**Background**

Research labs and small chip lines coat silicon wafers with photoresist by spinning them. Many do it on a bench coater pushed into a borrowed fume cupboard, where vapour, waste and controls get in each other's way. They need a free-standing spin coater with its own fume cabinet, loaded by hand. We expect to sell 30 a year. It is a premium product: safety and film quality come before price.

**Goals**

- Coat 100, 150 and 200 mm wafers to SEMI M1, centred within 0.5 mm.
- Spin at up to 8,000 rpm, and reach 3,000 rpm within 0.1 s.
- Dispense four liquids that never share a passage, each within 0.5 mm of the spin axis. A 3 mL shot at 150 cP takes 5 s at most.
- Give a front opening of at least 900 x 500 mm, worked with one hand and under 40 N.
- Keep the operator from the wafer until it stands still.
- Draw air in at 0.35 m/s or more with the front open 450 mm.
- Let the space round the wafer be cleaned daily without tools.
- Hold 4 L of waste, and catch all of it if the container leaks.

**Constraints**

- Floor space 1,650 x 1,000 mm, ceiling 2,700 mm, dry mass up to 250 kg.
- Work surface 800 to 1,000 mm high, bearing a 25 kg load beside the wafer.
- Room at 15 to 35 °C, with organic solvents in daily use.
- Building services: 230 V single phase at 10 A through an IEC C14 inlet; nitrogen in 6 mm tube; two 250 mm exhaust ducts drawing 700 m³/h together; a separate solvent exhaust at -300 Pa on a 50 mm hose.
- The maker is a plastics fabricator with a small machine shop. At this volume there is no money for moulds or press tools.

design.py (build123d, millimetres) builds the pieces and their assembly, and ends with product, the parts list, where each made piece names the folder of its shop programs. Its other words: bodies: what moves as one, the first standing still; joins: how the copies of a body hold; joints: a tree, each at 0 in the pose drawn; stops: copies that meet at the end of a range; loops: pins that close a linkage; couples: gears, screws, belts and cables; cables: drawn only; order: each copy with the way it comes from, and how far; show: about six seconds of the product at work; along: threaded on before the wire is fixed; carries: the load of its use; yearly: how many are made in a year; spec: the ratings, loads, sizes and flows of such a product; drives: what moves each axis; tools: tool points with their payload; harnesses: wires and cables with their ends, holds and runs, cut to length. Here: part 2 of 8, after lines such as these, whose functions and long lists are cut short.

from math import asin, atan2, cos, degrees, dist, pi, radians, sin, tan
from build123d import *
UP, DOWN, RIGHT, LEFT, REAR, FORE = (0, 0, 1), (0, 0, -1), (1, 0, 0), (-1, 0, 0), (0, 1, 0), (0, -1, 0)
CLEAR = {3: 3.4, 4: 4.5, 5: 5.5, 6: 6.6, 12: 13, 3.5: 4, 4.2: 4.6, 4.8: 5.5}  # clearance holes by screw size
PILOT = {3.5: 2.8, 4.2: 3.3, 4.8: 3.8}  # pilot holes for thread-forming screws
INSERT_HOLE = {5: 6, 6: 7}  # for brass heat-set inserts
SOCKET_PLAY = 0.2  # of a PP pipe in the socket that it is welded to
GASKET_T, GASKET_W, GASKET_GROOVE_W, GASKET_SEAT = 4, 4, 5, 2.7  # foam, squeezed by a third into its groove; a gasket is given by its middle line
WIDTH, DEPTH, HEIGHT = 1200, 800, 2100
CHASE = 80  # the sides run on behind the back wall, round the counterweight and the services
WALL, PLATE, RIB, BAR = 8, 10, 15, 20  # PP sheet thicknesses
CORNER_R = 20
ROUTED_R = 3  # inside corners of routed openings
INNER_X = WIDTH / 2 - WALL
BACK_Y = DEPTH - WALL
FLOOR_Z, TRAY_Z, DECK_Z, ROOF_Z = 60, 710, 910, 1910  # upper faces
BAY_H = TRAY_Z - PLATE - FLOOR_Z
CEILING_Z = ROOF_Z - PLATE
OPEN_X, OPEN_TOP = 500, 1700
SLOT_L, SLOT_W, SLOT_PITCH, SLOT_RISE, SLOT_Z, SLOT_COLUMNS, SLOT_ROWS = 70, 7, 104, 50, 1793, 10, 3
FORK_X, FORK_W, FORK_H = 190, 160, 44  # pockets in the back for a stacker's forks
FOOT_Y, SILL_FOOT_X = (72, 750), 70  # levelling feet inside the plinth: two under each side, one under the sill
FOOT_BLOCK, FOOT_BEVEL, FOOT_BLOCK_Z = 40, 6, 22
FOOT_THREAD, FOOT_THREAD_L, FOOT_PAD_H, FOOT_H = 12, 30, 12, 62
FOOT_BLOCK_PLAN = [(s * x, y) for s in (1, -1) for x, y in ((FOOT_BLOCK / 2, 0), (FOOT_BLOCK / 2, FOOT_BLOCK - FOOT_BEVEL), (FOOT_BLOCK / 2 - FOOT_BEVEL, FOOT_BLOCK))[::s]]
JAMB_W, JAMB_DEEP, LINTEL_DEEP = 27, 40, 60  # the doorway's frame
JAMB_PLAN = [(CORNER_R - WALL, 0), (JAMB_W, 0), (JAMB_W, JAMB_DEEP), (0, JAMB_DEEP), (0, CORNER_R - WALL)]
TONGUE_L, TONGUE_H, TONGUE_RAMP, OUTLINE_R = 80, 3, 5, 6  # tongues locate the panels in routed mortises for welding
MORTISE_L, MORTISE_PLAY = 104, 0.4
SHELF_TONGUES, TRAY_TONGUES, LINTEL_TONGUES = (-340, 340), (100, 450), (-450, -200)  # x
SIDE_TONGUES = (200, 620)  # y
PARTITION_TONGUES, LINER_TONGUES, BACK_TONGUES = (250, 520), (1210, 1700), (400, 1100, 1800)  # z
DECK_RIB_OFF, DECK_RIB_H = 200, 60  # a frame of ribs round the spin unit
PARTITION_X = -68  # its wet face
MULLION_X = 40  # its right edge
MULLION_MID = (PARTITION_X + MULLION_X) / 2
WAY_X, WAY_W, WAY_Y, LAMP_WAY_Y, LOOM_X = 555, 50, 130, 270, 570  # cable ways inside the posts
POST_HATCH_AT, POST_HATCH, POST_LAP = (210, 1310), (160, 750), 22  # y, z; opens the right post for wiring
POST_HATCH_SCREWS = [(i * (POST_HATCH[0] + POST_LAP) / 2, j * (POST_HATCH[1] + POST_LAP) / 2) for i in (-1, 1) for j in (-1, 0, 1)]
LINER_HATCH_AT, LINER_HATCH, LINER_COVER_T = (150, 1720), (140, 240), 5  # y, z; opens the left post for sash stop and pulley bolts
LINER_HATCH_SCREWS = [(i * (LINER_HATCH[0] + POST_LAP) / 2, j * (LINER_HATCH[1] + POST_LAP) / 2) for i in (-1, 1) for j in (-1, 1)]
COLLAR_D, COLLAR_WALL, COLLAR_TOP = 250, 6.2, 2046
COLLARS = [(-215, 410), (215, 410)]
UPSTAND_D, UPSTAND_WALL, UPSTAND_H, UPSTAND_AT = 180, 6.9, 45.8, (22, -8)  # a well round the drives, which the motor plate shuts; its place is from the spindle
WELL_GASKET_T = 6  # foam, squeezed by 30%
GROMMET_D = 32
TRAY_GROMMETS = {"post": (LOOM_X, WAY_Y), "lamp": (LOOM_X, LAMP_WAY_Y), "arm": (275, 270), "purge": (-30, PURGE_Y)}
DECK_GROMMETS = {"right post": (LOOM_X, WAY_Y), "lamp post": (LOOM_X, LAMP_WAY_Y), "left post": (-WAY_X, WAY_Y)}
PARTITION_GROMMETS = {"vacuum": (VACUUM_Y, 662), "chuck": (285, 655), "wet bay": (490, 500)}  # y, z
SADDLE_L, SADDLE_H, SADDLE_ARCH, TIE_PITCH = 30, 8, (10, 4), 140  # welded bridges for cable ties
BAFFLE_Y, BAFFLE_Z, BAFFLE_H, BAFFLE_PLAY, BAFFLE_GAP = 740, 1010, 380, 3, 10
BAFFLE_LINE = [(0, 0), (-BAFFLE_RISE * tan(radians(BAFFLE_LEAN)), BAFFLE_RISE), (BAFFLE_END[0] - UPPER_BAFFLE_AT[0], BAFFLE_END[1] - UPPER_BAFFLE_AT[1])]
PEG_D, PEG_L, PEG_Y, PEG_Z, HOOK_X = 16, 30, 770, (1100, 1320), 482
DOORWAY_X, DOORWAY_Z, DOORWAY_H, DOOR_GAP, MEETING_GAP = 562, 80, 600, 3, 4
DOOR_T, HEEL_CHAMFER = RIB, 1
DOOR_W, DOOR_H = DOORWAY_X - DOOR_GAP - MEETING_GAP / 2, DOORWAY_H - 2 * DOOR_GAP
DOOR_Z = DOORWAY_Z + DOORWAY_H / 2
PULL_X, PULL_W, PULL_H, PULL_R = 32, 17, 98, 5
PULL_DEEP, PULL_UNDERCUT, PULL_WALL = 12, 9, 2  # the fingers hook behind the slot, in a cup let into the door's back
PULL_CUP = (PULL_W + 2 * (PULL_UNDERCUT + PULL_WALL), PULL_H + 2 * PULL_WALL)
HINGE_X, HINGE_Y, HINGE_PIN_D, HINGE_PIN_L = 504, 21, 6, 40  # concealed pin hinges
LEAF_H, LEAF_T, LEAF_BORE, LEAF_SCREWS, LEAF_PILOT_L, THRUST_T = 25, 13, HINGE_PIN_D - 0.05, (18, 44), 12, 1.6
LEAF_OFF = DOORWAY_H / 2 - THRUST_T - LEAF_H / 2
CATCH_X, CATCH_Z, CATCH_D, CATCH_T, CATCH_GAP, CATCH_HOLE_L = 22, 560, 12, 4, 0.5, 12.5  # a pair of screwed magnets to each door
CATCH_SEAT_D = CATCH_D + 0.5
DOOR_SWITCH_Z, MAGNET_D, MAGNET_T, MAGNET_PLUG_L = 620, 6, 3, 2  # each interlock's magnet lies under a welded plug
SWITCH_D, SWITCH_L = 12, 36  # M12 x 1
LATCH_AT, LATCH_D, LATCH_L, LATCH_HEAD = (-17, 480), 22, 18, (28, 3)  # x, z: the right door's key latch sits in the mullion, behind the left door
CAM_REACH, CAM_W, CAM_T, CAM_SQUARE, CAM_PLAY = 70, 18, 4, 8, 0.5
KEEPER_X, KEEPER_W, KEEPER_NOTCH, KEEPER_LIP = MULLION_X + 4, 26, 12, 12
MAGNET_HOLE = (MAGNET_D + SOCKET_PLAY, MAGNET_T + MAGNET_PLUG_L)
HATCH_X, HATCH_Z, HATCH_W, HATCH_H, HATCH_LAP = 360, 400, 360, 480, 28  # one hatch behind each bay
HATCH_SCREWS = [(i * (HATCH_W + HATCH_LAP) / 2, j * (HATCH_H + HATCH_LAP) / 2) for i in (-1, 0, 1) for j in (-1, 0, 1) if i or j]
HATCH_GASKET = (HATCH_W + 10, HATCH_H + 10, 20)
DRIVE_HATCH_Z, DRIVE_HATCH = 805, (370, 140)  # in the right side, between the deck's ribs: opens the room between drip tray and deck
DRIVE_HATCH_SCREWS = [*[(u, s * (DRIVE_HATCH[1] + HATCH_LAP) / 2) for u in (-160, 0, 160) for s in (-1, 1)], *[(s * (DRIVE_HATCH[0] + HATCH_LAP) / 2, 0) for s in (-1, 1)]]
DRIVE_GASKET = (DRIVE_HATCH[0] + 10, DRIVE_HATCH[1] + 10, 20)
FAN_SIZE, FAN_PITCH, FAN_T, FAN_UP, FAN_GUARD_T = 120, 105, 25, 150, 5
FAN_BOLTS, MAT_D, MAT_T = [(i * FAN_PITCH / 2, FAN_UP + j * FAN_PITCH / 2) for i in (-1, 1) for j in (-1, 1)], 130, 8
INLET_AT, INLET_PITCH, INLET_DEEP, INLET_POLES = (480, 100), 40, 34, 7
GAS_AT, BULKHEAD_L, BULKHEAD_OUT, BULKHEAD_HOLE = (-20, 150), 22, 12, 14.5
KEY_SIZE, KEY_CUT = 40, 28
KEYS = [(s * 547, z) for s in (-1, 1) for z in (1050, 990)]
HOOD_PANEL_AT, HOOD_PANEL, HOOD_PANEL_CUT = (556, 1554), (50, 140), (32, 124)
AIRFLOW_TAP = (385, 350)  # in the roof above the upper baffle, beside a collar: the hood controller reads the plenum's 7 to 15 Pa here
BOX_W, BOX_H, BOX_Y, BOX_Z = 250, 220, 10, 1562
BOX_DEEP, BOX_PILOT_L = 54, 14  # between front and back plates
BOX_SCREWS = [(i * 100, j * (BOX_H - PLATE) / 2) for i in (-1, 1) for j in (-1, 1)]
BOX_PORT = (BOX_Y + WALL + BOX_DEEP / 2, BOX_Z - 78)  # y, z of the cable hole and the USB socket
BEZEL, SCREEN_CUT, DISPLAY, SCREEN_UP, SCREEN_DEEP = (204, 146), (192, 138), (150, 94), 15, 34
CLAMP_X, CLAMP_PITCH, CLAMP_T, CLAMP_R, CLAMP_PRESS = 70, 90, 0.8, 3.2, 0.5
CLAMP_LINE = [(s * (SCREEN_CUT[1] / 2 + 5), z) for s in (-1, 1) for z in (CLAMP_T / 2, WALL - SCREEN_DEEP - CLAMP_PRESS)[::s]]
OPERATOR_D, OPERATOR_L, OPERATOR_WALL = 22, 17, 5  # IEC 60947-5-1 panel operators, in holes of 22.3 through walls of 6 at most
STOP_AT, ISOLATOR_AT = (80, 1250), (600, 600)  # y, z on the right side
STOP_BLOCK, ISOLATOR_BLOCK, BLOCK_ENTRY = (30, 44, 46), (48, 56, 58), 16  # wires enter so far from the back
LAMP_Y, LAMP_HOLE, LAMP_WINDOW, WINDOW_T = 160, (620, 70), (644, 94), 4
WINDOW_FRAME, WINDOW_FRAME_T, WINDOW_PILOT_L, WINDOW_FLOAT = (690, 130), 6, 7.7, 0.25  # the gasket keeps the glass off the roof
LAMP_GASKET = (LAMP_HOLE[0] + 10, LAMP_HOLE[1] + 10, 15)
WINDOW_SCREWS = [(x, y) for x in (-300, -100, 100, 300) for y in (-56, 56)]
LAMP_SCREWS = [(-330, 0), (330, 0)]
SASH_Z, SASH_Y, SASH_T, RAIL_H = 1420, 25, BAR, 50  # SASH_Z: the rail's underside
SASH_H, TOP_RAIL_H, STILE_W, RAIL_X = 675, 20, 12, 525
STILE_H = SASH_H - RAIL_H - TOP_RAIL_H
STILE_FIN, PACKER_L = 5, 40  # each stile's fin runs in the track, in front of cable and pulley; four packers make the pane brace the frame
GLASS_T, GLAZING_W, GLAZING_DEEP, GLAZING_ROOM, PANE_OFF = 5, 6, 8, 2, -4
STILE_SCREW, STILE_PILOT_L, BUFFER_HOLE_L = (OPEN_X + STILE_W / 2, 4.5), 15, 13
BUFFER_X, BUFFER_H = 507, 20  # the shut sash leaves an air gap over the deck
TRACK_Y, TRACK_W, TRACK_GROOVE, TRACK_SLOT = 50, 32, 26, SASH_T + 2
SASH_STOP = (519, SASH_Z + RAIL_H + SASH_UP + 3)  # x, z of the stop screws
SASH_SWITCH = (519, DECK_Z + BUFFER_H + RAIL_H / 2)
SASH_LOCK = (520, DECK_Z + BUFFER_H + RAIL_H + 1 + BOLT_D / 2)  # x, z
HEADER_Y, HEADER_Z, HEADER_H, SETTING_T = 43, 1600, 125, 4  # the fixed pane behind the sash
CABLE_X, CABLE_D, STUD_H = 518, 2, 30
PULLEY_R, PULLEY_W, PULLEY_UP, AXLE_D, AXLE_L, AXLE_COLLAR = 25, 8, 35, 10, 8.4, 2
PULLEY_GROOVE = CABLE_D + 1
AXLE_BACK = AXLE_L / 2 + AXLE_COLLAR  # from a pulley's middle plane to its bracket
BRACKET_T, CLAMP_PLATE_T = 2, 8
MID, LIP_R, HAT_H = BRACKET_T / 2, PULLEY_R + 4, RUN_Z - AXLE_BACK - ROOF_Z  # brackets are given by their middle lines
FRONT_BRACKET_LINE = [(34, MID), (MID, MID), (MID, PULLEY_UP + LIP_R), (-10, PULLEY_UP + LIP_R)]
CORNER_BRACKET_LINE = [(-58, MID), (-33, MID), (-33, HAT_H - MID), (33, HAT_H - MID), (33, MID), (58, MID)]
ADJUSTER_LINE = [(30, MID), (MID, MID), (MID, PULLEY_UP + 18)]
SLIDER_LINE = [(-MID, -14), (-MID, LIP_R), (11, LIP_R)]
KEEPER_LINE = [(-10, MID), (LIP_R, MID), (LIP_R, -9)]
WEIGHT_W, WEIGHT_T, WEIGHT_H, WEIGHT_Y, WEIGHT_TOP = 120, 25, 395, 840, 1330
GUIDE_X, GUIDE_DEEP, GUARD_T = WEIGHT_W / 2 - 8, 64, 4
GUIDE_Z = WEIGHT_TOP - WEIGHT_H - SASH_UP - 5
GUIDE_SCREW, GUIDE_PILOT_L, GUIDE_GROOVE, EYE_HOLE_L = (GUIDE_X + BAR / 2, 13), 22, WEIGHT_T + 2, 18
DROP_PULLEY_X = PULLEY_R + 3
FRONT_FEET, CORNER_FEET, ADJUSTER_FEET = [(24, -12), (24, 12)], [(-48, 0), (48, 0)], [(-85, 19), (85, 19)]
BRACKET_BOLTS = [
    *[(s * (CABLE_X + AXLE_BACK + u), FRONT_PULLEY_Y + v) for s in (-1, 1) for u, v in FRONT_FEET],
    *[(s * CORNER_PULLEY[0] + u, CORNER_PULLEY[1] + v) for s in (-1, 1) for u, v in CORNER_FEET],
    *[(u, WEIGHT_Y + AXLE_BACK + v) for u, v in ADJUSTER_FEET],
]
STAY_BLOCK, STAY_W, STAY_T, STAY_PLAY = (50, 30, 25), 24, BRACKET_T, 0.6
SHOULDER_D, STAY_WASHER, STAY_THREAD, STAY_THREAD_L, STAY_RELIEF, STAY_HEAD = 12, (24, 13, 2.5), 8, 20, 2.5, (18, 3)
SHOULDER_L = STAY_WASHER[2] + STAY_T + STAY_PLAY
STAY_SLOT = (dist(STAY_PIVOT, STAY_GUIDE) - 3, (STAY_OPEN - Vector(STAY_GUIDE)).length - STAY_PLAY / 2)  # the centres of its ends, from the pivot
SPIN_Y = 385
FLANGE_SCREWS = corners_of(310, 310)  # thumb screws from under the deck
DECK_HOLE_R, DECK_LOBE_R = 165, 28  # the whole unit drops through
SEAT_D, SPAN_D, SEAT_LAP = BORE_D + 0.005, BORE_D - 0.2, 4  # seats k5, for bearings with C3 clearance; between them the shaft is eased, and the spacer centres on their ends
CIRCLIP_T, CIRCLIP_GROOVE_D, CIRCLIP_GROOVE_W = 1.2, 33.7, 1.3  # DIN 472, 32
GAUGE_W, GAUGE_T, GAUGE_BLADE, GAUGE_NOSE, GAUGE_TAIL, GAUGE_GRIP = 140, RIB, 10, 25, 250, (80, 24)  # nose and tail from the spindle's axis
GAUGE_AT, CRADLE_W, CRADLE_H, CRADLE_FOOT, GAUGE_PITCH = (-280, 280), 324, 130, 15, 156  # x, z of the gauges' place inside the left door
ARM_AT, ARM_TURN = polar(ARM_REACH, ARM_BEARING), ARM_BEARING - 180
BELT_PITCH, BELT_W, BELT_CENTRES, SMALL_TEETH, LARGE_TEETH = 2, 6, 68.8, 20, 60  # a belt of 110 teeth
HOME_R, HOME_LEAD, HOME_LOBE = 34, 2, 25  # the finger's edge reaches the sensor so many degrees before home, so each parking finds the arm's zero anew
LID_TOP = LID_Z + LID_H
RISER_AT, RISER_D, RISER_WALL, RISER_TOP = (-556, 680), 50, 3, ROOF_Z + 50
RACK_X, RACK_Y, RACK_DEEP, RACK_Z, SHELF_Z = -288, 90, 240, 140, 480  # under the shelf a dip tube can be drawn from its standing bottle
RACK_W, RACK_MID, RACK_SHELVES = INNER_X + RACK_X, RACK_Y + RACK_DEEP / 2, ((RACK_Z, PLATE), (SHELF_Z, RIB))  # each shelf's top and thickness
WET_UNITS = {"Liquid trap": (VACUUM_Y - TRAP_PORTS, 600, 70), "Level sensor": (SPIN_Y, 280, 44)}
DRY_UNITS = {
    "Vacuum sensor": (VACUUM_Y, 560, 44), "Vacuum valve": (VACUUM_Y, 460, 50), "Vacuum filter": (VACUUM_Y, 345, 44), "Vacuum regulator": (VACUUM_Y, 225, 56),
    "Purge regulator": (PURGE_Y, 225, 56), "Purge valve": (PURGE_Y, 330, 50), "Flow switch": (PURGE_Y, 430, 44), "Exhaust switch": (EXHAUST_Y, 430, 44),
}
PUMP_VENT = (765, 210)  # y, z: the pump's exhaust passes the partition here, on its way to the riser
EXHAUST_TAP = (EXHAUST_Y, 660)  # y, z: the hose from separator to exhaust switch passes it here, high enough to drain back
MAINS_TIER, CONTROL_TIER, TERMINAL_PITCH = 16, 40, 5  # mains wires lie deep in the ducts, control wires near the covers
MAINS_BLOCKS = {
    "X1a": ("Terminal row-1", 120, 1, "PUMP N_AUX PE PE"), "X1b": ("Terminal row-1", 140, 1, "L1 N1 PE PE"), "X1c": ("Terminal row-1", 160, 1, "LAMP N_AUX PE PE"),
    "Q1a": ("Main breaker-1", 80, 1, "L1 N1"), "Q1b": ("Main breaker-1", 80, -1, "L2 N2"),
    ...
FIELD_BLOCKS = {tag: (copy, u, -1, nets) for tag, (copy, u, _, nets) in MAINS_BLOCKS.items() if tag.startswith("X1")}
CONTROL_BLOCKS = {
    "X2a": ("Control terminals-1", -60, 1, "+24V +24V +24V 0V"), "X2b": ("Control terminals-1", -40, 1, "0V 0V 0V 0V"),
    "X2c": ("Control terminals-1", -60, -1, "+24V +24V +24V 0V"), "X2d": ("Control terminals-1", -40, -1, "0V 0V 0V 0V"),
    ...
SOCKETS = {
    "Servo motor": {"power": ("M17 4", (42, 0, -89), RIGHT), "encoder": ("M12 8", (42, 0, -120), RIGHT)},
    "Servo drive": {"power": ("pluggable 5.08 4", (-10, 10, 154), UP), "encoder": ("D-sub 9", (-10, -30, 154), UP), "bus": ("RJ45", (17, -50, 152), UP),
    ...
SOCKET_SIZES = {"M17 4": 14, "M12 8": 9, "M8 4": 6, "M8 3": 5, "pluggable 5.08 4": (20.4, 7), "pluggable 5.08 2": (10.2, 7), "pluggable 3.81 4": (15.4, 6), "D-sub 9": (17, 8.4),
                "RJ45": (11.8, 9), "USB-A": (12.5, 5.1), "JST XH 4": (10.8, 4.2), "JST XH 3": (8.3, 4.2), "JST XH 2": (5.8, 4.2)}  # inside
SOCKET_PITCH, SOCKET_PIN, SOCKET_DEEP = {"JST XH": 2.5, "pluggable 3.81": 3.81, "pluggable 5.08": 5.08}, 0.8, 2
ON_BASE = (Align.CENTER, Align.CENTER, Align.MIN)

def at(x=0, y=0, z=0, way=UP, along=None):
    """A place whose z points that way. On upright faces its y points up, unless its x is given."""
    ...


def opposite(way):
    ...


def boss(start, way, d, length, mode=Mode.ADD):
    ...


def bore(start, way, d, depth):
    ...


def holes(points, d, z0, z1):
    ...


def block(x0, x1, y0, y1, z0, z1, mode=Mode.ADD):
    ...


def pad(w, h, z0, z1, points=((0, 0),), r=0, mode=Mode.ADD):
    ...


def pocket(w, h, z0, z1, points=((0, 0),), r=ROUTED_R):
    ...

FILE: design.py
def slots(length, width, z0, z1, points=((0, 0),)):
    with BuildSketch(Plane.XY.offset(z0)) as outline:
        with Locations(*points):
            SlotOverall(length, width)
    extrude(outline.sketch, z1 - z0, mode=Mode.SUBTRACT)


def band(line, wide, z0, z1, centre=(0, 0), mode=Mode.ADD):
    """Along a rounded rectangle, which is given by width, height and radius."""
    w, h, r = line
    with BuildSketch(Plane.XY.offset(z0)) as outline:
        with Locations(centre):
            RectangleRounded(w + wide, h + wide, r + wide / 2)
            RectangleRounded(w - wide, h - wide, r - wide / 2, mode=Mode.SUBTRACT)
    extrude(outline.sketch, z1 - z0, mode=mode)


def gasket_groove(line, z0, centre=(0, 0)):
    band(line, GASKET_GROOVE_W, z0, z0 + GASKET_SEAT, centre, Mode.SUBTRACT)


def prism(plan, z0, z1):
    with BuildSketch(Plane.XY.offset(z0)) as outline:
        Polygon(*plan, align=None)
    extrude(outline.sketch, z1 - z0)


def tongues(t, angle, points):
    """On a panel's edge; they point along y, turned by the angle."""
    tip, root, base = TONGUE_L / 2, TONGUE_L / 2 + TONGUE_RAMP, MORTISE_L / 2
    with BuildSketch() as tongue:
        Polygon(*[(s * x, y) for s in (1, -1) for x, y in ((base, -TONGUE_H), (base, 0), (root, 0), (tip, TONGUE_H))[::s]], align=None)
        fillet(tongue.vertices().group_by(Axis.Y)[1].sort_by(Axis.X)[1:3], OUTLINE_R)
    with BuildSketch() as outline:
        with Locations(*points):
            add(tongue.sketch, angle)
    extrude(outline.sketch, t)


def side_tongues(t, row, sides=(-1, 1)):
    """Into the cabinet's left (-1) and right side."""
    for s in sides:
        tongues(t, -90 * s, [(s * INNER_X, v) for v in row])


def mortises(t, z0, points, upright=False):
    """For the tongues of a panel so thick."""
    pocket(*(MORTISE_L, t + MORTISE_PLAY)[::-1 if upright else 1], z0, z0 + TONGUE_H, points)


def hexagon(flats, z0, z1, mode=Mode.ADD):
    with BuildSketch(Plane.XY.offset(z0)) as outline:
        RegularPolygon(flats / 2, 6, major_radius=False)
    extrude(outline.sketch, z1 - z0, mode=mode)


def turn(*profile, mode=Mode.ADD):
    """Revolves a profile of (r, z) about z."""
    with BuildSketch(Plane.XZ) as section:
        Polygon(*profile, align=None)
    revolve(section.sketch, Axis.Z, mode=mode)


def groove(r0, r1, z0, z1):
    turn((r0, z0), (r1, z0), (r1, z1), (r0, z1), mode=Mode.SUBTRACT)


def circlip_grooves(*faces):
    """In a bearing bore. Each is given by the z of the wall that takes the load, and the way that it opens from there."""
    for z, way in faces:
        groove(0, CIRCLIP_GROOVE_D / 2, z, z + way * CIRCLIP_GROOVE_W)


def eased_span(low, high):
    """Eases a shaft between its two bearings, which end and begin at these heights."""
    a, b, seat, span = low + SEAT_LAP, high - SEAT_LAP, SEAT_D / 2, SPAN_D / 2
    turn((seat, a), (seat, b), (span, b - 1), (span, a + 1), mode=Mode.SUBTRACT)


def about(centre, points):
    return [(centre[0] + x, centre[1] + y) for x, y in points]


def bent(plane, middle_line, t, r, width):
    """A strip of thickness t along its middle line, bent at inside radius r."""
    with BuildSketch(plane) as section:
        with BuildLine():
            FilletPolyline(*middle_line, radius=r + t / 2)
        trace(line_width=t)
    extrude(section.sketch, width / 2, both=True)


def inside_plan(rear):
    """The shell's inside in plan, from the front wall to y = rear."""
    with BuildSketch() as plan:
        with Locations((0, WALL)):
            Rectangle(2 * INNER_X, rear - WALL, align=(Align.CENTER, Align.MIN))
        fillet(plan.vertices().group_by(Axis.Y)[0], CORNER_R - WALL)
    return plan.sketch


def unit_opening(y=0):
    """The hole that bowl, motor plate and arm drive pass through."""
    with BuildSketch() as opening:
        with Locations((0, y)):
            Circle(DECK_HOLE_R)
        with Locations((ARM_AT[0] + BELT_CENTRES / 2, y + ARM_AT[1])):
            SlotCenterToCenter(BELT_CENTRES, 2 * DECK_LOBE_R)
        with Locations((ARM_AT[0], y + ARM_AT[1] - HOME_LOBE / 2)):
            SlotCenterToCenter(HOME_LOBE, 2 * DECK_LOBE_R, rotation=90)
    return opening.sketch


def ears(units):
    return [(u + s * pitch / 2, v) for u, v, pitch in units.values() for s in (-1, 1)]


def sockets(unit_name):
    """Shrouds with their pins, cable glands and tube ports."""
    for kind, mouth, way in SOCKETS.get(unit_name, {}).values():
        size, inward = SOCKET_SIZES.get(kind), opposite(way)
        if isinstance(size, tuple):
            with Locations(at(*mouth, inward)):
                Box(size[0] + 2, size[1] + 2, 8, align=ON_BASE)
                Box(*size, SOCKET_DEEP, align=ON_BASE, mode=Mode.SUBTRACT)
                if kind[:-2] in SOCKET_PITCH:
                    with GridLocations(SOCKET_PITCH[kind[:-2]], 0, int(kind[-1]), 1):
                        Box(SOCKET_PIN, SOCKET_PIN, SOCKET_DEEP, align=ON_BASE)
        elif size:
            boss(mouth, inward, size + 3, 15)
            bore(mouth, inward, size, SOCKET_DEEP)
        else:
            boss(mouth, inward, 6.5 if kind == "lead" else 9, 7)


def screw_terminals(x, y, tier, poles, deep):
    """A row on the upper or lower edge of a case, which is at y: the wires' entries, and the ways to their screws."""
    for k in range(poles):
        place, inward = x + (k - (poles - 1) / 2) * TERMINAL_PITCH, -1 if y > 0 else 1
        bore((place, y, tier), (0, inward, 0), 3.2, 3)
        holes([(place, y + inward * (4 + tier / 5))], 3.2, tier + 4, deep)


def terminals_of(name, middle, size):
    for blocks, tier in ((MAINS_BLOCKS, MAINS_TIER), (FIELD_BLOCKS, MAINS_TIER), (CONTROL_BLOCKS, CONTROL_TIER)):
        for copy, u, edge, nets in blocks.values():
            if copy == f"{name}-1":
                screw_terminals(u - middle, edge * size[1] / 2, tier, len(nets.split()), size[2])


def strip(length, width, t):
    with BuildPart() as p:
        pad(length, width, 0, t)
    return p.part


def gasket(line):
    with BuildPart() as p:
        band(line, GASKET_W, 0, GASKET_T)
    return p.part


def tube(outside, inside, length):
    with BuildPart() as p:
        turn((inside / 2, 0), (outside / 2, 0), (outside / 2, length), (inside / 2, length))
    return p.part


# ================================================================ shell
def make_front():
    with BuildPart() as p:
        pad(WIDTH - 2 * CORNER_R, HEIGHT, 0, WALL, [(0, HEIGHT / 2)])
        pocket(2 * OPEN_X, OPEN_TOP - DECK_Z, 0, WALL, [(0, (OPEN_TOP + DECK_Z) / 2)])
        pocket(2 * DOORWAY_X, DOORWAY_H, 0, WALL, [(0, DOOR_Z)])
        with BuildSketch():  # bypass slots
            with Locations((0, SLOT_Z)), GridLocations(SLOT_PITCH, SLOT_RISE, SLOT_COLUMNS, SLOT_ROWS):
                SlotOverall(SLOT_L, SLOT_W)
        extrude(amount=WALL, mode=Mode.SUBTRACT)
        pocket(KEY_CUT, KEY_CUT, 0, WALL, KEYS)
        pocket(*HOOD_PANEL_CUT, 0, WALL, [HOOD_PANEL_AT])
        mortises(PLATE, 0, [(x, z - PLATE / 2) for row, z in ((SHELF_TONGUES, FLOOR_Z), (LINTEL_TONGUES + TRAY_TONGUES, TRAY_Z)) for x in row])
    return p.part


def side_panel(*shelves):
    """Bent hot at its front edge. The origin is the cabinet's corner on the floor; a shelf is the y of its tongues, its top and its thickness."""
    with BuildPart() as p:
        with BuildSketch():
            with Locations((CORNER_R, CORNER_R)):
                Circle(CORNER_R)
                Circle(CORNER_R - WALL, mode=Mode.SUBTRACT)
            Rectangle(CORNER_R, CORNER_R, align=Align.MIN, mode=Mode.INTERSECT)
            with Locations((0, CORNER_R)):
                Rectangle(WALL, DEPTH + CHASE - CORNER_R, align=Align.MIN)
        extrude(amount=HEIGHT)
        with BuildSketch(Plane.YZ.offset(WALL)):  # mortises
            for row, top, t in ((SIDE_TONGUES, FLOOR_Z, PLATE), (SIDE_TONGUES, DECK_Z, PLATE), *shelves):
                with Locations(*[(y, top - t / 2) for y in row]):
                    RectangleRounded(MORTISE_L, t + MORTISE_PLAY, ROUTED_R)
            with Locations(*[(BACK_Y + WALL / 2, z) for z in BACK_TONGUES]):
                RectangleRounded(WALL + MORTISE_PLAY, MORTISE_L, ROUTED_R)
        extrude(amount=-TONGUE_H, mode=Mode.SUBTRACT)
    return p.part


def make_left_side():
    return side_panel(*[([RACK_MID], top, t) for top, t in RACK_SHELVES])


def make_right_side():
    with BuildPart() as p:
        add(side_panel((SIDE_TONGUES, TRAY_Z, PLATE)))
        mirror(about=Plane.YZ, mode=Mode.REPLACE)
        for y, z in (BOX_PORT, STOP_AT, ISOLATOR_AT):
            bore((0, y, z), LEFT, OPERATOR_D + 0.3, WALL)
        with BuildSketch(Plane.YZ.offset(-WALL)):  # seats for the contact blocks
            for place, (w, h, _) in ((STOP_AT, STOP_BLOCK), (ISOLATOR_AT, ISOLATOR_BLOCK)):
                with Locations(place):
                    RectangleRounded(w + 1, h + 1, ROUTED_R)
        extrude(amount=WALL - OPERATOR_WALL, mode=Mode.SUBTRACT)
        with BuildSketch(Plane.YZ):
            with Locations(POST_HATCH_AT):
                RectangleRounded(*POST_HATCH, 15)
            with Locations((SPIN_Y, DRIVE_HATCH_Z)):
                RectangleRounded(*DRIVE_HATCH, 15)
            with Locations(*about(POST_HATCH_AT, POST_HATCH_SCREWS), *about((SPIN_Y, DRIVE_HATCH_Z), DRIVE_HATCH_SCREWS)):
                Circle(INSERT_HOLE[5] / 2)
        extrude(amount=-WALL, mode=Mode.SUBTRACT)
    return p.part


def make_post_cover():
    with BuildPart() as p:
        pad(POST_HATCH[0] + 2 * POST_LAP, POST_HATCH[1] + 2 * POST_LAP, 0, WALL, r=10)
        holes(POST_HATCH_SCREWS, CLEAR[5], 0, WALL)
    return p.part


def make_drive_cover():
    with BuildPart() as p:
        pad(DRIVE_HATCH[0] + 2 * HATCH_LAP, DRIVE_HATCH[1] + 2 * HATCH_LAP, 0, WALL, r=10)
        holes(DRIVE_HATCH_SCREWS, CLEAR[5], 0, WALL)
        gasket_groove(DRIVE_GASKET, WALL - GASKET_SEAT)
    return p.part


def make_drive_gasket():
    return gasket(DRIVE_GASKET)


def make_cable_saddle():
    """A bridge along x that stands on y = 0; the tie passes through its arch."""
    with BuildPart() as p:
        with BuildSketch() as outline:
            Rectangle(SADDLE_L, SADDLE_H, align=(Align.CENTER, Align.MIN))
            fillet(outline.vertices().group_by(Axis.Y)[-1], 3)
            RectangleRounded(SADDLE_ARCH[0], 2 * SADDLE_ARCH[1], 2.5, mode=Mode.SUBTRACT)
        extrude(amount=PLATE / 2, both=True)
    return p.part


def make_back():
    with BuildPart() as p:
        pad(2 * INNER_X, CEILING_Z, 0, WALL, [(0, CEILING_Z / 2)])
        side_tongues(WALL, BACK_TONGUES)
        tongues(WALL, 0, [(x, CEILING_Z) for x in SHELF_TONGUES])
        pocket(HATCH_W, HATCH_H, 0, WALL, [(-HATCH_X, HATCH_Z), (HATCH_X, HATCH_Z)], r=15)
        holes([(s * HATCH_X + u, HATCH_Z + v) for s in (-1, 1) for u, v in HATCH_SCREWS], INSERT_HOLE[5], 0, WALL)
        pocket(28, 20, 0, WALL, [INLET_AT])  # IEC 60320 C14 inlet
        holes([(INLET_AT[0] + s * INLET_PITCH / 2, INLET_AT[1]) for s in (-1, 1)], CLEAR[3], 0, WALL)
        holes([GAS_AT], BULKHEAD_HOLE, 0, WALL)
        pocket(FORK_W, 2 * FORK_H, 0, WALL, [(-FORK_X, 0), (FORK_X, 0)], r=OUTLINE_R)
        mortises(PLATE, WALL - TONGUE_H, [(x, z - PLATE / 2) for row, z in ((SHELF_TONGUES, FLOOR_Z), (TRAY_TONGUES, TRAY_Z), (SHELF_TONGUES, DECK_Z)) for x in row])
        mortises(PLATE, WALL - TONGUE_H, [(PARTITION_X + PLATE / 2, z) for z in PARTITION_TONGUES], upright=True)
        mortises(WALL, WALL - TONGUE_H, [(s * (OPEN_X + WALL / 2), z) for s in (-1, 1) for z in LINER_TONGUES], upright=True)
    return p.part


def make_floor():
    with BuildPart() as p:
        extrude(inside_plan(BACK_Y), PLATE)
        for angle, y in ((180, WALL), (0, BACK_Y)):
            tongues(PLATE, angle, [(x, y) for x in SHELF_TONGUES])
        side_tongues(PLATE, SIDE_TONGUES)
        pocket(2 * FOOT_BLOCK, FOOT_BLOCK + SOCKET_PLAY, 0, PLATE, [(s * INNER_X, y) for s in (-1, 1) for y in FOOT_Y], r=OUTLINE_R)
        pocket(FOOT_BLOCK + SOCKET_PLAY, 2 * FOOT_BLOCK, 0, PLATE, [(SILL_FOOT_X, WALL)], r=OUTLINE_R)
        mortises(PLATE, PLATE - TONGUE_H, [*[(PARTITION_X + PLATE / 2, y) for y in SIDE_TONGUES], (RACK_X + PLATE / 2, RACK_MID)], upright=True)
        mortises(PLATE, PLATE - TONGUE_H, [(MULLION_MID, DOOR_T + PLATE / 2)])
    return p.part


def make_foot_block():
    """Welded to the wall (y = 0) and into the floor. It stands as high as the sill, so that spills stay in; a key reaches the foot from above."""
    with BuildPart() as p:
        prism(FOOT_BLOCK_PLAN, 0, DOORWAY_Z - FOOT_BLOCK_Z)
        holes([(0, FOOT_BLOCK / 2)], FOOT_THREAD, 0, FOOT_THREAD_L)  # M12
        holes([(0, FOOT_BLOCK / 2)], CLEAR[FOOT_THREAD], FOOT_THREAD_L, DOORWAY_Z)
    return p.part


def make_jamb():
    """Fills the front corner beside the doorway; its bevel clears the side's bend."""
    with BuildPart() as p:
        prism(JAMB_PLAN, -BAY_H / 2, BAY_H / 2)
    return p.part


def make_lintel():
    """Carries the drip tray's front edge on over the wet bay's door."""
    with BuildPart() as p:
        extrude(inside_plan(WALL + LINTEL_DEEP), PLATE)
        block(PARTITION_X, INNER_X, 0, DEPTH, 0, PLATE, Mode.SUBTRACT)
        tongues(PLATE, 180, [(x, WALL) for x in LINTEL_TONGUES])
    return p.part


def make_plinth_rib():
    return strip(BACK_Y - WALL, FLOOR_Z - PLATE, RIB)


def make_partition():
    with BuildPart() as p:
        block(DOOR_T + PLATE, BACK_Y, 0, BAY_H, 0, PLATE)
        tongues(PLATE, 180, [(y, 0) for y in SIDE_TONGUES])
        tongues(PLATE, -90, [(BACK_Y, z - FLOOR_Z) for z in PARTITION_TONGUES])
        holes([(y, z - FLOOR_Z) for y, z in PARTITION_GROMMETS.values()], GROMMET_D, 0, PLATE)
        holes([(y, z - FLOOR_Z) for y, z in (PUMP_VENT, EXHAUST_TAP)], BULKHEAD_HOLE, 0, PLATE)
        holes([(y, z - FLOOR_Z) for y, z in ears(WET_UNITS | DRY_UNITS)], PILOT[3.5], 0, PLATE)
        mortises(RIB, 0, [(SPIN_Y, LID_TOP + RIB / 2 - FLOOR_Z)])
    return p.part


def make_mullion():
    """Closes the partition's front edge; both doors shut against it."""
    catches, latch = [(s * CATCH_X, CATCH_Z - FLOOR_Z) for s in (-1, 1)], [(LATCH_AT[0], LATCH_AT[1] - FLOOR_Z)]
    with BuildPart() as p:
        block(PARTITION_X, MULLION_X, 0, BAY_H, 0, PLATE)
        tongues(PLATE, 180, [(MULLION_MID, 0)])
        holes(catches, CATCH_SEAT_D, PLATE - CATCH_T, PLATE)
        holes(catches, 3, 0, PLATE)  # M3
        holes([(s * CATCH_X, DOOR_SWITCH_Z - FLOOR_Z) for s in (-1, 1)], SWITCH_D, 0, PLATE)  # M12 x 1
        holes(latch, LATCH_HEAD[0] + 0.5, PLATE - LATCH_HEAD[1], PLATE)
        holes(latch, LATCH_D + 0.5, 0, PLATE)
    return p.part


def make_sump_dam():
    """Fills the gap between sill and mullion, so that spills stay in the wet bay."""
    return strip(MULLION_X - PARTITION_X, DOOR_T - WALL, DOORWAY_Z - FLOOR_Z)


def make_drip_tray():
    with BuildPart() as p:
        extrude(inside_plan(BACK_Y), PLATE)
        block(-INNER_X, PARTITION_X, 0, DEPTH, 0, PLATE, Mode.SUBTRACT)
        for angle, y in ((180, WALL), (0, BACK_Y)):
            tongues(PLATE, angle, [(x, y) for x in TRAY_TONGUES])
        side_tongues(PLATE, SIDE_TONGUES, [1])
        holes(about((0, SPIN_Y), [UPSTAND_AT]), UPSTAND_D - 2 * UPSTAND_WALL, 0, PLATE)
        holes(TRAY_GROMMETS.values(), GROMMET_D, 0, PLATE)
    return p.part


def make_upstand():
    return tube(UPSTAND_D, UPSTAND_D - 2 * UPSTAND_WALL, UPSTAND_H)


def make_well_gasket():
    return tube(UPSTAND_D + 2, UPSTAND_D - 2 * UPSTAND_WALL - 2, WELL_GASKET_T)


def make_deck():
    with BuildPart() as p:
        extrude(inside_plan(BACK_Y), PLATE)
        extrude(unit_opening(SPIN_Y), PLATE, mode=Mode.SUBTRACT)
        holes([(x, SPIN_Y + y) for x, y in FLANGE_SCREWS], CLEAR[6], 0, PLATE)
        holes(DECK_GROMMETS.values(), GROMMET_D, 0, PLATE)
        holes([RISER_AT], RISER_D + 0.4, 0, PLATE)
        tongues(PLATE, 0, [(x, BACK_Y) for x in SHELF_TONGUES])
        side_tongues(PLATE, SIDE_TONGUES)
        mortises(RIB, 0, [(x, SPIN_Y + s * DECK_RIB_OFF) for s in (-1, 1) for x in SHELF_TONGUES])
        mortises(RIB, 0, [(s * DECK_RIB_OFF, SPIN_Y) for s in (-1, 1)], upright=True)
    return p.part


def make_deck_rib():
    with BuildPart() as p:
        pad(2 * INNER_X, DECK_RIB_H, 0, RIB)
        tongues(RIB, 0, [(x, DECK_RIB_H / 2) for x in SHELF_TONGUES])
    return p.part


def make_cross_rib():
    with BuildPart() as p:
        pad(2 * DECK_RIB_OFF - RIB, DECK_RIB_H, 0, RIB)
        tongues(RIB, 0, [(0, DECK_RIB_H / 2)])
    return p.part


def make_right_liner():
    with BuildPart() as p:
        block(TRACK_Y, BACK_Y, 0, CEILING_Z - DECK_Z, 0, WALL)
        tongues(WALL, -90, [(BACK_Y, z - DECK_Z) for z in LINER_TONGUES])
        tongues(WALL, 0, [(y, CEILING_Z - DECK_Z) for y in SIDE_TONGUES])
        holes([(PEG_Y, z - DECK_Z) for z in PEG_Z], PEG_D + 0.2, 0, WALL)
    return p.part


def make_left_liner():
    y, z = LINER_HATCH_AT
    with BuildPart() as p:
        add(make_right_liner())
        pocket(*LINER_HATCH, 0, WALL, [(y, z - DECK_Z)], r=15)
        holes(about((y, z - DECK_Z), LINER_HATCH_SCREWS), INSERT_HOLE[5], 0, WALL)
    return p.part


def make_liner_cover():
    with BuildPart() as p:
        pad(LINER_HATCH[0] + 2 * POST_LAP, LINER_HATCH[1] + 2 * POST_LAP, 0, LINER_COVER_T, r=10)
        holes(LINER_HATCH_SCREWS, CLEAR[5], 0, LINER_COVER_T)
    return p.part


def make_roof():
    with BuildPart() as p:
        extrude(inside_plan(DEPTH + CHASE), PLATE)
        pocket(2 * (OPEN_X + TRACK_W + ROUTED_R), 2 * TRACK_Y, 0, PLATE)  # sash and tracks
        holes(COLLARS, COLLAR_D + 0.4, 0, PLATE)
        holes([RISER_AT], RISER_D + 0.4, 0, PLATE)
        pocket(*LAMP_HOLE, 0, PLATE, [(0, LAMP_Y)], r=10)
        holes([(x, LAMP_Y + y) for x, y in WINDOW_SCREWS + LAMP_SCREWS], PILOT[3.5], PLATE - WINDOW_PILOT_L, PLATE)
        gasket_groove(LAMP_GASKET, PLATE - GASKET_SEAT, (0, LAMP_Y))
        pocket(WAY_W, 200, 0, PLATE, [(-WAY_X, 200), (WAY_X, 200)], r=10)
        slots(90, 10, 0, PLATE, [(0, WEIGHT_Y)])  # sash cables
        holes(BRACKET_BOLTS, CLEAR[5], 0, PLATE)
        holes([AIRFLOW_TAP], BULKHEAD_HOLE, 0, PLATE)
        mortises(WALL, 0, [(x, BACK_Y + WALL / 2) for x in SHELF_TONGUES])
        mortises(WALL, 0, [(s * (OPEN_X + WALL / 2), y) for s in (-1, 1) for y in SIDE_TONGUES], upright=True)
    return p.part


def make_exhaust_collar():
    return tube(COLLAR_D, COLLAR_D - 2 * COLLAR_WALL, COLLAR_TOP - CEILING_Z)  # DIN 8077 pipe, for a 250 duct


def make_lower_baffle():
    return strip(2 * (OPEN_X - BAFFLE_PLAY), BAFFLE_H, WALL)


def make_baffle_hook():
    """Welded behind the lower baffle; it drops over a peg, whose axis is the origin."""
    with BuildPart() as p:
        block(BAFFLE_Y + WALL - PEG_Y, 20, -10, 30, 0, WALL)
        holes([(0, -0.5)], PEG_D + 1, 0, WALL)
        pocket(PEG_D + 1, 20, 0, WALL, [(0, -10.5)], r=0)
        block(0, 20, -10, 3, 0, WALL, Mode.SUBTRACT)  # a short lip, so that it unhooks within the gap above the baffle
    return p.part


def make_baffle_peg():
    with BuildPart() as p:
        boss((0, 0, 0), UP, PEG_D, PEG_L)
    return p.part


def make_upper_baffle():
    """Leans forward from the lower baffle and runs on under the collars. The origin is the middle of its lower edge."""
    with BuildPart() as p:
        bent(Plane.YZ, BAFFLE_LINE, WALL, CORNER_R - WALL, 2 * OPEN_X)
    return p.part


def make_wet_bay_cover():
    with BuildPart() as p:
        pad(HATCH_W + 2 * HATCH_LAP, HATCH_H + 2 * HATCH_LAP, 0, WALL, r=10)
        holes(HATCH_SCREWS, CLEAR[5], 0, WALL)
        gasket_groove(HATCH_GASKET, WALL - GASKET_SEAT)
    return p.part


def make_service_cover():
    """The fan blows filtered room air in, so that the wet bay's vapour stays out of the electrics."""
    with BuildPart() as p:
        add(make_wet_bay_cover())
        holes(FAN_BOLTS, CLEAR[4], 0, WALL)
        slots(88, SLOT_W, 0, WALL, [(0, FAN_UP + 14 * k) for k in range(-3, 4)])  # inlet
        slots(88, SLOT_W, 0, WALL, [(x, -FAN_UP + 14 * k) for x in (-60, 60) for k in range(-2, 3)])  # outlet
    return p.part


def make_hatch_gasket():
    return gasket(HATCH_GASKET)


def make_lamp_window():
    return strip(*LAMP_WINDOW, WINDOW_T)

def make_window_frame():
    """Holds the glass down on its gasket, and carries the lamp."""
    with BuildPart() as p:
        pad(*WINDOW_FRAME, 0, WINDOW_FRAME_T, r=8)
        pocket(*(size + 2 * GLAZING_ROOM for size in LAMP_WINDOW), 0, WINDOW_T + WINDOW_FLOAT, r=OUTLINE_R)
        pocket(*LAMP_HOLE, 0, WINDOW_FRAME_T, r=10)
        holes(WINDOW_SCREWS + LAMP_SCREWS, CLEAR[3.5], 0, WINDOW_FRAME_T)
    return p.part


def make_lamp_gasket():
    return gasket(LAMP_GASKET)


# ================================================================ doors
def make_left_door():
    """Its back is z = 0; x and y are from the doorway's middle."""
    with BuildPart() as p:
        pad(DOOR_W, DOOR_H, 0, DOOR_T, [(-(MEETING_GAP + DOOR_W) / 2, 0)])
        chamfer(p.edges().group_by(Axis.Z)[-1].sort_by(Axis.X)[0], HEEL_CHAMFER)  # the heel clears the doorway as it swings in
        pocket(PULL_W, PULL_H, 0, DOOR_T, [(-PULL_X, 0)], r=PULL_R)
        pocket(*(size + MORTISE_PLAY for size in PULL_CUP), 0, PULL_DEEP, [(-PULL_X, 0)], r=PULL_R + PULL_WALL)
        holes([(u - HINGE_X, s * LEAF_OFF) for u in LEAF_SCREWS for s in (-1, 1)], PILOT[4.2], 0, LEAF_PILOT_L)
        holes([(-CATCH_X, CATCH_Z - DOOR_Z)], CATCH_SEAT_D, 0, CATCH_T + CATCH_GAP)
        holes([(-CATCH_X, CATCH_Z - DOOR_Z)], 3, 0, CATCH_HOLE_L)  # M3
        bore((-CATCH_X, DOOR_SWITCH_Z - DOOR_Z, 0), UP, *MAGNET_HOLE)  # the interlock's magnet
    return p.part


def make_right_door():
    with BuildPart() as p:
        add(make_left_door())
        mirror(about=Plane.YZ, mode=Mode.REPLACE)
    return p.part


def make_door_pull():
    with BuildPart() as p:
        pad(*PULL_CUP, 0, PULL_DEEP, r=PULL_R + PULL_WALL)
        pocket(PULL_W + 2 * PULL_UNDERCUT, PULL_H, PULL_WALL, PULL_DEEP, r=PULL_R)
    return p.part


def make_magnet_plug():
    with BuildPart() as p:
        boss((0, 0, 0), UP, MAGNET_D, MAGNET_PLUG_L)
    return p.part


def make_latch_keeper():
    """Welded to the right door's back, which is y = 0; the latch's cam turns in behind its lip."""
    lip = LATCH_HEAD[1] + LATCH_L + CAM_T + CAM_PLAY
    with BuildPart() as p:
        block(0, KEEPER_W, 0, lip + KEEPER_LIP, -BAR / 2, BAR / 2)
        pocket(2 * KEEPER_NOTCH, KEEPER_NOTCH, -BAR / 2, BAR / 2, [(0, lip - KEEPER_NOTCH / 2)])
    return p.part


def make_hinge_seat():
    """Welded into the corners behind the front, on the floor and under the lintel. The origin is on the pin's axis."""
    with BuildPart() as p:
        block(-25, 25, WALL - HINGE_Y, 15, 0, BAR)
        fillet(p.edges().filter_by(Axis.Z).group_by(Axis.Y)[-1], 8)
        holes([(0, 0)], HINGE_PIN_D + 0.2, 0, BAR)
    return p.part


def make_hinge_leaf():
    face = DOOR_T - HINGE_Y
    with BuildPart() as p:
        block(-9, LEAF_SCREWS[-1] + 9, face, face + LEAF_T, -LEAF_H / 2, LEAF_H / 2)
        fillet(p.edges().filter_by(Axis.Z).group_by(Axis.Y)[-1], 4)
        holes([(0, 0)], LEAF_BORE, -LEAF_H / 2, LEAF_H / 2)
        for u in LEAF_SCREWS:
            bore((u, face, 0), REAR, CLEAR[4.2], LEAF_T)
    return p.part


def make_stay_block():
    """One is welded to each door, one under the lintel or drip tray."""
    with BuildPart() as p:
        pad(*STAY_BLOCK[:2], -STAY_BLOCK[2], 0)
        holes([(0, 0)], STAY_THREAD, -STAY_BLOCK[2], 0)  # M8
    return p.part


def make_door_stay():
    """The origin is its pivot on the door; the slot's far end stops the door."""
    near, far = STAY_SLOT
    with BuildPart() as p:
        with BuildSketch():
            with Locations((far / 2, 0)):
                SlotCenterToCenter(far + 2 * STAY_T, STAY_W)
            Circle((SHOULDER_D + STAY_PLAY) / 2, mode=Mode.SUBTRACT)
            with Locations(((near + far) / 2, 0)):
                SlotCenterToCenter(far - near, SHOULDER_D + STAY_PLAY, mode=Mode.SUBTRACT)
        extrude(amount=STAY_T)
    return p.part


def make_stay_screw():
    """A shoulder screw whose head is low enough to pass under the lintel; z = 0 seats on the block."""
    r, (flats, head) = STAY_THREAD / 2, STAY_HEAD
    with BuildPart() as p:
        turn((0, -STAY_THREAD_L), (r - 0.9, -STAY_THREAD_L), (r, 0.9 - STAY_THREAD_L), (r, 0), (SHOULDER_D / 2, 0), (SHOULDER_D / 2, SHOULDER_L), (0, SHOULDER_L))  # M8
        hexagon(flats, SHOULDER_L, SHOULDER_L + head)
        groove(r - 0.9, r, -STAY_RELIEF, 0)
    return p.part


def make_gauge_cradle():
    """The front of the two pockets in which the centring gauges stand. The origin is level with their floor."""
    with BuildPart() as p:
        pad(CRADLE_W, CRADLE_H, 0, LINER_COVER_T, [(0, CRADLE_H / 2 - CRADLE_FOOT)], r=5)
    return p.part


def make_cradle_foot():
    with BuildPart() as p:
        pad(CRADLE_W, CRADLE_H, 0, BAR, [(0, CRADLE_H / 2 - CRADLE_FOOT)], r=5)
        pocket(GAUGE_W + 4, 2 * CRADLE_H, 0, BAR, [(s * GAUGE_PITCH / 2, CRADLE_H) for s in (-1, 1)], r=OUTLINE_R)
    return p.part


# ================================================================ screen box
def make_box_front():
    with BuildPart() as p:
        pad(BOX_W, BOX_H, 0, WALL)
        pocket(*SCREEN_CUT, 0, WALL, [(0, SCREEN_UP)])
    return p.part


def make_box_wall():
    with BuildPart() as p:
        pad(BOX_W, BOX_DEEP, 0, PLATE)
        for x in sorted({x for x, _ in BOX_SCREWS}):
            bore((x, BOX_DEEP / 2, PLATE / 2), FORE, PILOT[3.5], BOX_PILOT_L)
    return p.part


def make_box_end():
    with BuildPart() as p:
        pad(BOX_DEEP, BOX_H - 2 * PLATE, 0, PLATE)
        holes([(0, BOX_PORT[1] - BOX_Z)], OPERATOR_D + 0.3, 0, PLATE)
    return p.part


def make_box_back():
    with BuildPart() as p:
        pad(BOX_W - 4, BOX_H, 0, WALL, r=2)
        holes(BOX_SCREWS, CLEAR[3.5], 0, WALL)
    return p.part


def make_screen_clamp():
    """A spring stirrup on the screen's back, whose legs press inside the box's front."""
    with BuildPart() as p:
        bent(Plane.YZ, CLAMP_LINE, CLAMP_T, CLAMP_R, 20)
        holes([(0, -CLAMP_PITCH / 2), (0, CLAMP_PITCH / 2)], CLEAR[4], 0, CLAMP_T)
    return p.part


# ================================================================ sash and balance
def make_left_track():
    """x = 0 is the face toward the opening, z = 0 the deck."""
    length, header = ROOF_Z - DECK_Z, HEADER_Z - SETTING_T - DECK_Z
    with BuildPart() as p:
        block(-TRACK_W, 0, WALL, TRACK_Y, 0, length)
        block(-TRACK_GROOVE, 0, SASH_Y - TRACK_SLOT / 2, SASH_Y + TRACK_SLOT / 2, 0, length, Mode.SUBTRACT)
        with BuildSketch(Plane.YZ):  # stopped groove for the fixed pane
            with Locations((HEADER_Y, header)):
                RectangleRounded(GLAZING_W, length, 2, align=(Align.CENTER, Align.MIN))
        extrude(amount=-GLAZING_DEEP, mode=Mode.SUBTRACT)
        bore((OPEN_X - SASH_STOP[0], TRACK_Y, SASH_STOP[1] - DECK_Z), FORE, 6, TRACK_Y - SASH_Y)  # M6
    return p.part


def make_right_track():
    with BuildPart() as p:
        add(make_left_track())
        mirror(about=Plane.YZ, mode=Mode.REPLACE)
        for x, z in (SASH_SWITCH, SASH_LOCK):
            bore((x - OPEN_X, TRACK_Y, z - DECK_Z), FORE, SWITCH_D, TRACK_Y - SASH_Y)  # M12 x 1
    return p.part


def make_sash_rail():
    with BuildPart() as p:
        pad(2 * RAIL_X, SASH_T, 0, RAIL_H)
        slots(2 * (OPEN_X + GLAZING_DEEP + 2), GLAZING_W, RAIL_H - GLAZING_DEEP, RAIL_H, [(0, PANE_OFF)])
        holes([(-CABLE_X, 0), (CABLE_X, 0)], CLEAR[4], 0, RAIL_H)
        holes([(-BUFFER_X, 0), (BUFFER_X, 0)], 4, 0, BUFFER_HOLE_L)  # M4
        bore((SASH_SWITCH[0], SASH_T / 2, RAIL_H / 2), FORE, *MAGNET_HOLE)  # the interlock's magnet
    return p.part


def make_sash_stile():
    with BuildPart() as p:
        block(0, STILE_W, -SASH_T / 2, SASH_T / 2, -STILE_H / 2, STILE_H / 2)
        block(0, RAIL_X - OPEN_X, -SASH_T / 2, STILE_FIN - SASH_T / 2, -STILE_H / 2, STILE_H / 2)
        pocket(2 * GLAZING_DEEP, GLAZING_W, -STILE_H / 2, STILE_H / 2, [(0, PANE_OFF)], r=0)
        for z, way in ((STILE_H / 2, DOWN), (-STILE_H / 2, UP)):  # both ends, so that one piece serves left and right
            bore((STILE_SCREW[0] - OPEN_X, STILE_SCREW[1], z), way, PILOT[3.5], STILE_PILOT_L)
    return p.part


def make_sash_top_rail():
    with BuildPart() as p:
        pad(2 * (OPEN_X + STILE_W), SASH_T, 0, TOP_RAIL_H)
        pocket(2 * (OPEN_X + STILE_W), GLAZING_W, 0, GLAZING_DEEP, [(0, PANE_OFF)], r=0)
        holes([(s * STILE_SCREW[0], STILE_SCREW[1]) for s in (-1, 1)], CLEAR[3.5], 0, TOP_RAIL_H)
    return p.part


def pane(height):
    with BuildPart() as p:
        pad(2 * (OPEN_X + GLAZING_DEEP - GLAZING_ROOM), height, 0, GLASS_T, [(0, height / 2)])
    return p.part


def make_sash_pane():
    return pane(STILE_H + 2 * GLAZING_DEEP - GLAZING_ROOM)


def make_header_pane():
    return pane(HEADER_H)


def make_pulley():
    rim, half, root = PULLEY_R + 2, PULLEY_W / 2, PULLEY_GROOVE / 2
    with BuildPart() as p:
        with BuildSketch(Plane.XZ):
            Polygon((AXLE_D / 2, -half), (rim - 1, -half), (rim, 1 - half), (rim, half - 1), (rim - 1, half), (AXLE_D / 2, half), align=None)
            with Locations((PULLEY_R - CABLE_D / 2, 0)):
                SlotOverall(10, 2 * root, align=(Align.MIN, Align.CENTER), mode=Mode.SUBTRACT)
        revolve(axis=Axis.Z)
    return p.part


def make_pulley_axle():
    """A sleeve that the bolt clamps to the bracket; z = 0 is the pulley's middle plane."""
    r, hole = AXLE_D / 2 - 0.05, CLEAR[6] / 2
    with BuildPart() as p:
        turn((hole, -AXLE_BACK), (8, -AXLE_BACK), (8, -AXLE_L / 2), (r, -AXLE_L / 2), (r, AXLE_L / 2), (hole, AXLE_L / 2))
    return p.part


def make_front_bracket():
    """Its lip keeps the cable in the groove."""
    with BuildPart() as p:
        bent(Plane.XZ, FRONT_BRACKET_LINE, BRACKET_T, BRACKET_T, 44)
        holes(FRONT_FEET, CLEAR[5], 0, BRACKET_T)
        bore((0, 0, PULLEY_UP), RIGHT, CLEAR[6], BRACKET_T)
    return p.part


def make_corner_bracket():
    with BuildPart() as p:
        bent(Plane.XZ, CORNER_BRACKET_LINE, BRACKET_T, BRACKET_T, 40)
        holes(CORNER_FEET, CLEAR[5], 0, BRACKET_T)
        holes([(0, 0)], CLEAR[6], 0, HAT_H)
    return p.part


def make_cable_keeper():
    """Clamped on a corner pulley's axle; its lip keeps a slack cable from dropping off."""
    with BuildPart() as p:
        bent(Plane.XZ, KEEPER_LINE, BRACKET_T, BRACKET_T, 20)
        holes([(0, 0)], CLEAR[6], 0, BRACKET_T)
    return p.part


def make_adjuster_bracket():
    with BuildPart() as p:
        bent(Plane.YZ, ADJUSTER_LINE, BRACKET_T, BRACKET_T, 190)
        holes(ADJUSTER_FEET, CLEAR[5], 0, BRACKET_T)
        with BuildSketch(Plane.XZ):  # the pulley pair slides here until both cables pull alike
            with Locations((0, PULLEY_UP)):
                SlotOverall(124, CLEAR[6])
        extrude(amount=-BRACKET_T, mode=Mode.SUBTRACT)
    return p.part


def make_adjuster_slider():
    """The origin lies between the two axles, on the face that bears on them."""
    with BuildPart() as p:
        bent(Plane.YZ, SLIDER_LINE, BRACKET_T, BRACKET_T, 90)
        for s in (-1, 1):
            bore((s * DROP_PULLEY_X, 0, 0), FORE, CLEAR[6], BRACKET_T)
    return p.part


def make_clamp_plate():
    with BuildPart() as p:
        pad(80, 20, 0, CLAMP_PLATE_T, r=3)
        holes([(-DROP_PULLEY_X, 0), (DROP_PULLEY_X, 0)], 6, 0, CLAMP_PLATE_T)  # M6
    return p.part


def make_counterweight():
    with BuildPart() as p:
        pad(WEIGHT_W, WEIGHT_T, -WEIGHT_H, 0)
        holes([(0, 0)], 8, -EYE_HOLE_L, 0)  # M8
    return p.part


def make_weight_guide():
    half = (CEILING_Z - GUIDE_Z) / 2
    with BuildPart() as p:
        block(0, BAR, 0, GUIDE_DEEP, -half, half)
        pocket(BAR, GUIDE_GROOVE, -half, half, [(0, WEIGHT_Y - DEPTH)], r=0)
        for z, way in ((half, DOWN), (-half, UP)):  # both ends, so that one piece serves left and right
            bore((BAR / 2, GUIDE_SCREW[1], z), way, PILOT[4.8], GUIDE_PILOT_L)
    return p.part


def make_weight_guard():
    """Ties the two guides together, and keeps hands from the weight."""
    return strip(2 * (GUIDE_X + BAR), CEILING_Z - GUIDE_Z, GUARD_T)


def make_catch_bar():
    """Closes the guides below, and carries the weight when the cables are slack."""
    with BuildPart() as p:
        block(-GUIDE_X - BAR, GUIDE_X + BAR, 0, GUIDE_DEEP, 0, BAR)
        holes([(s * GUIDE_SCREW[0], GUIDE_SCREW[1]) for s in (-1, 1)], CLEAR[4.8], 0, BAR)
    return p.part
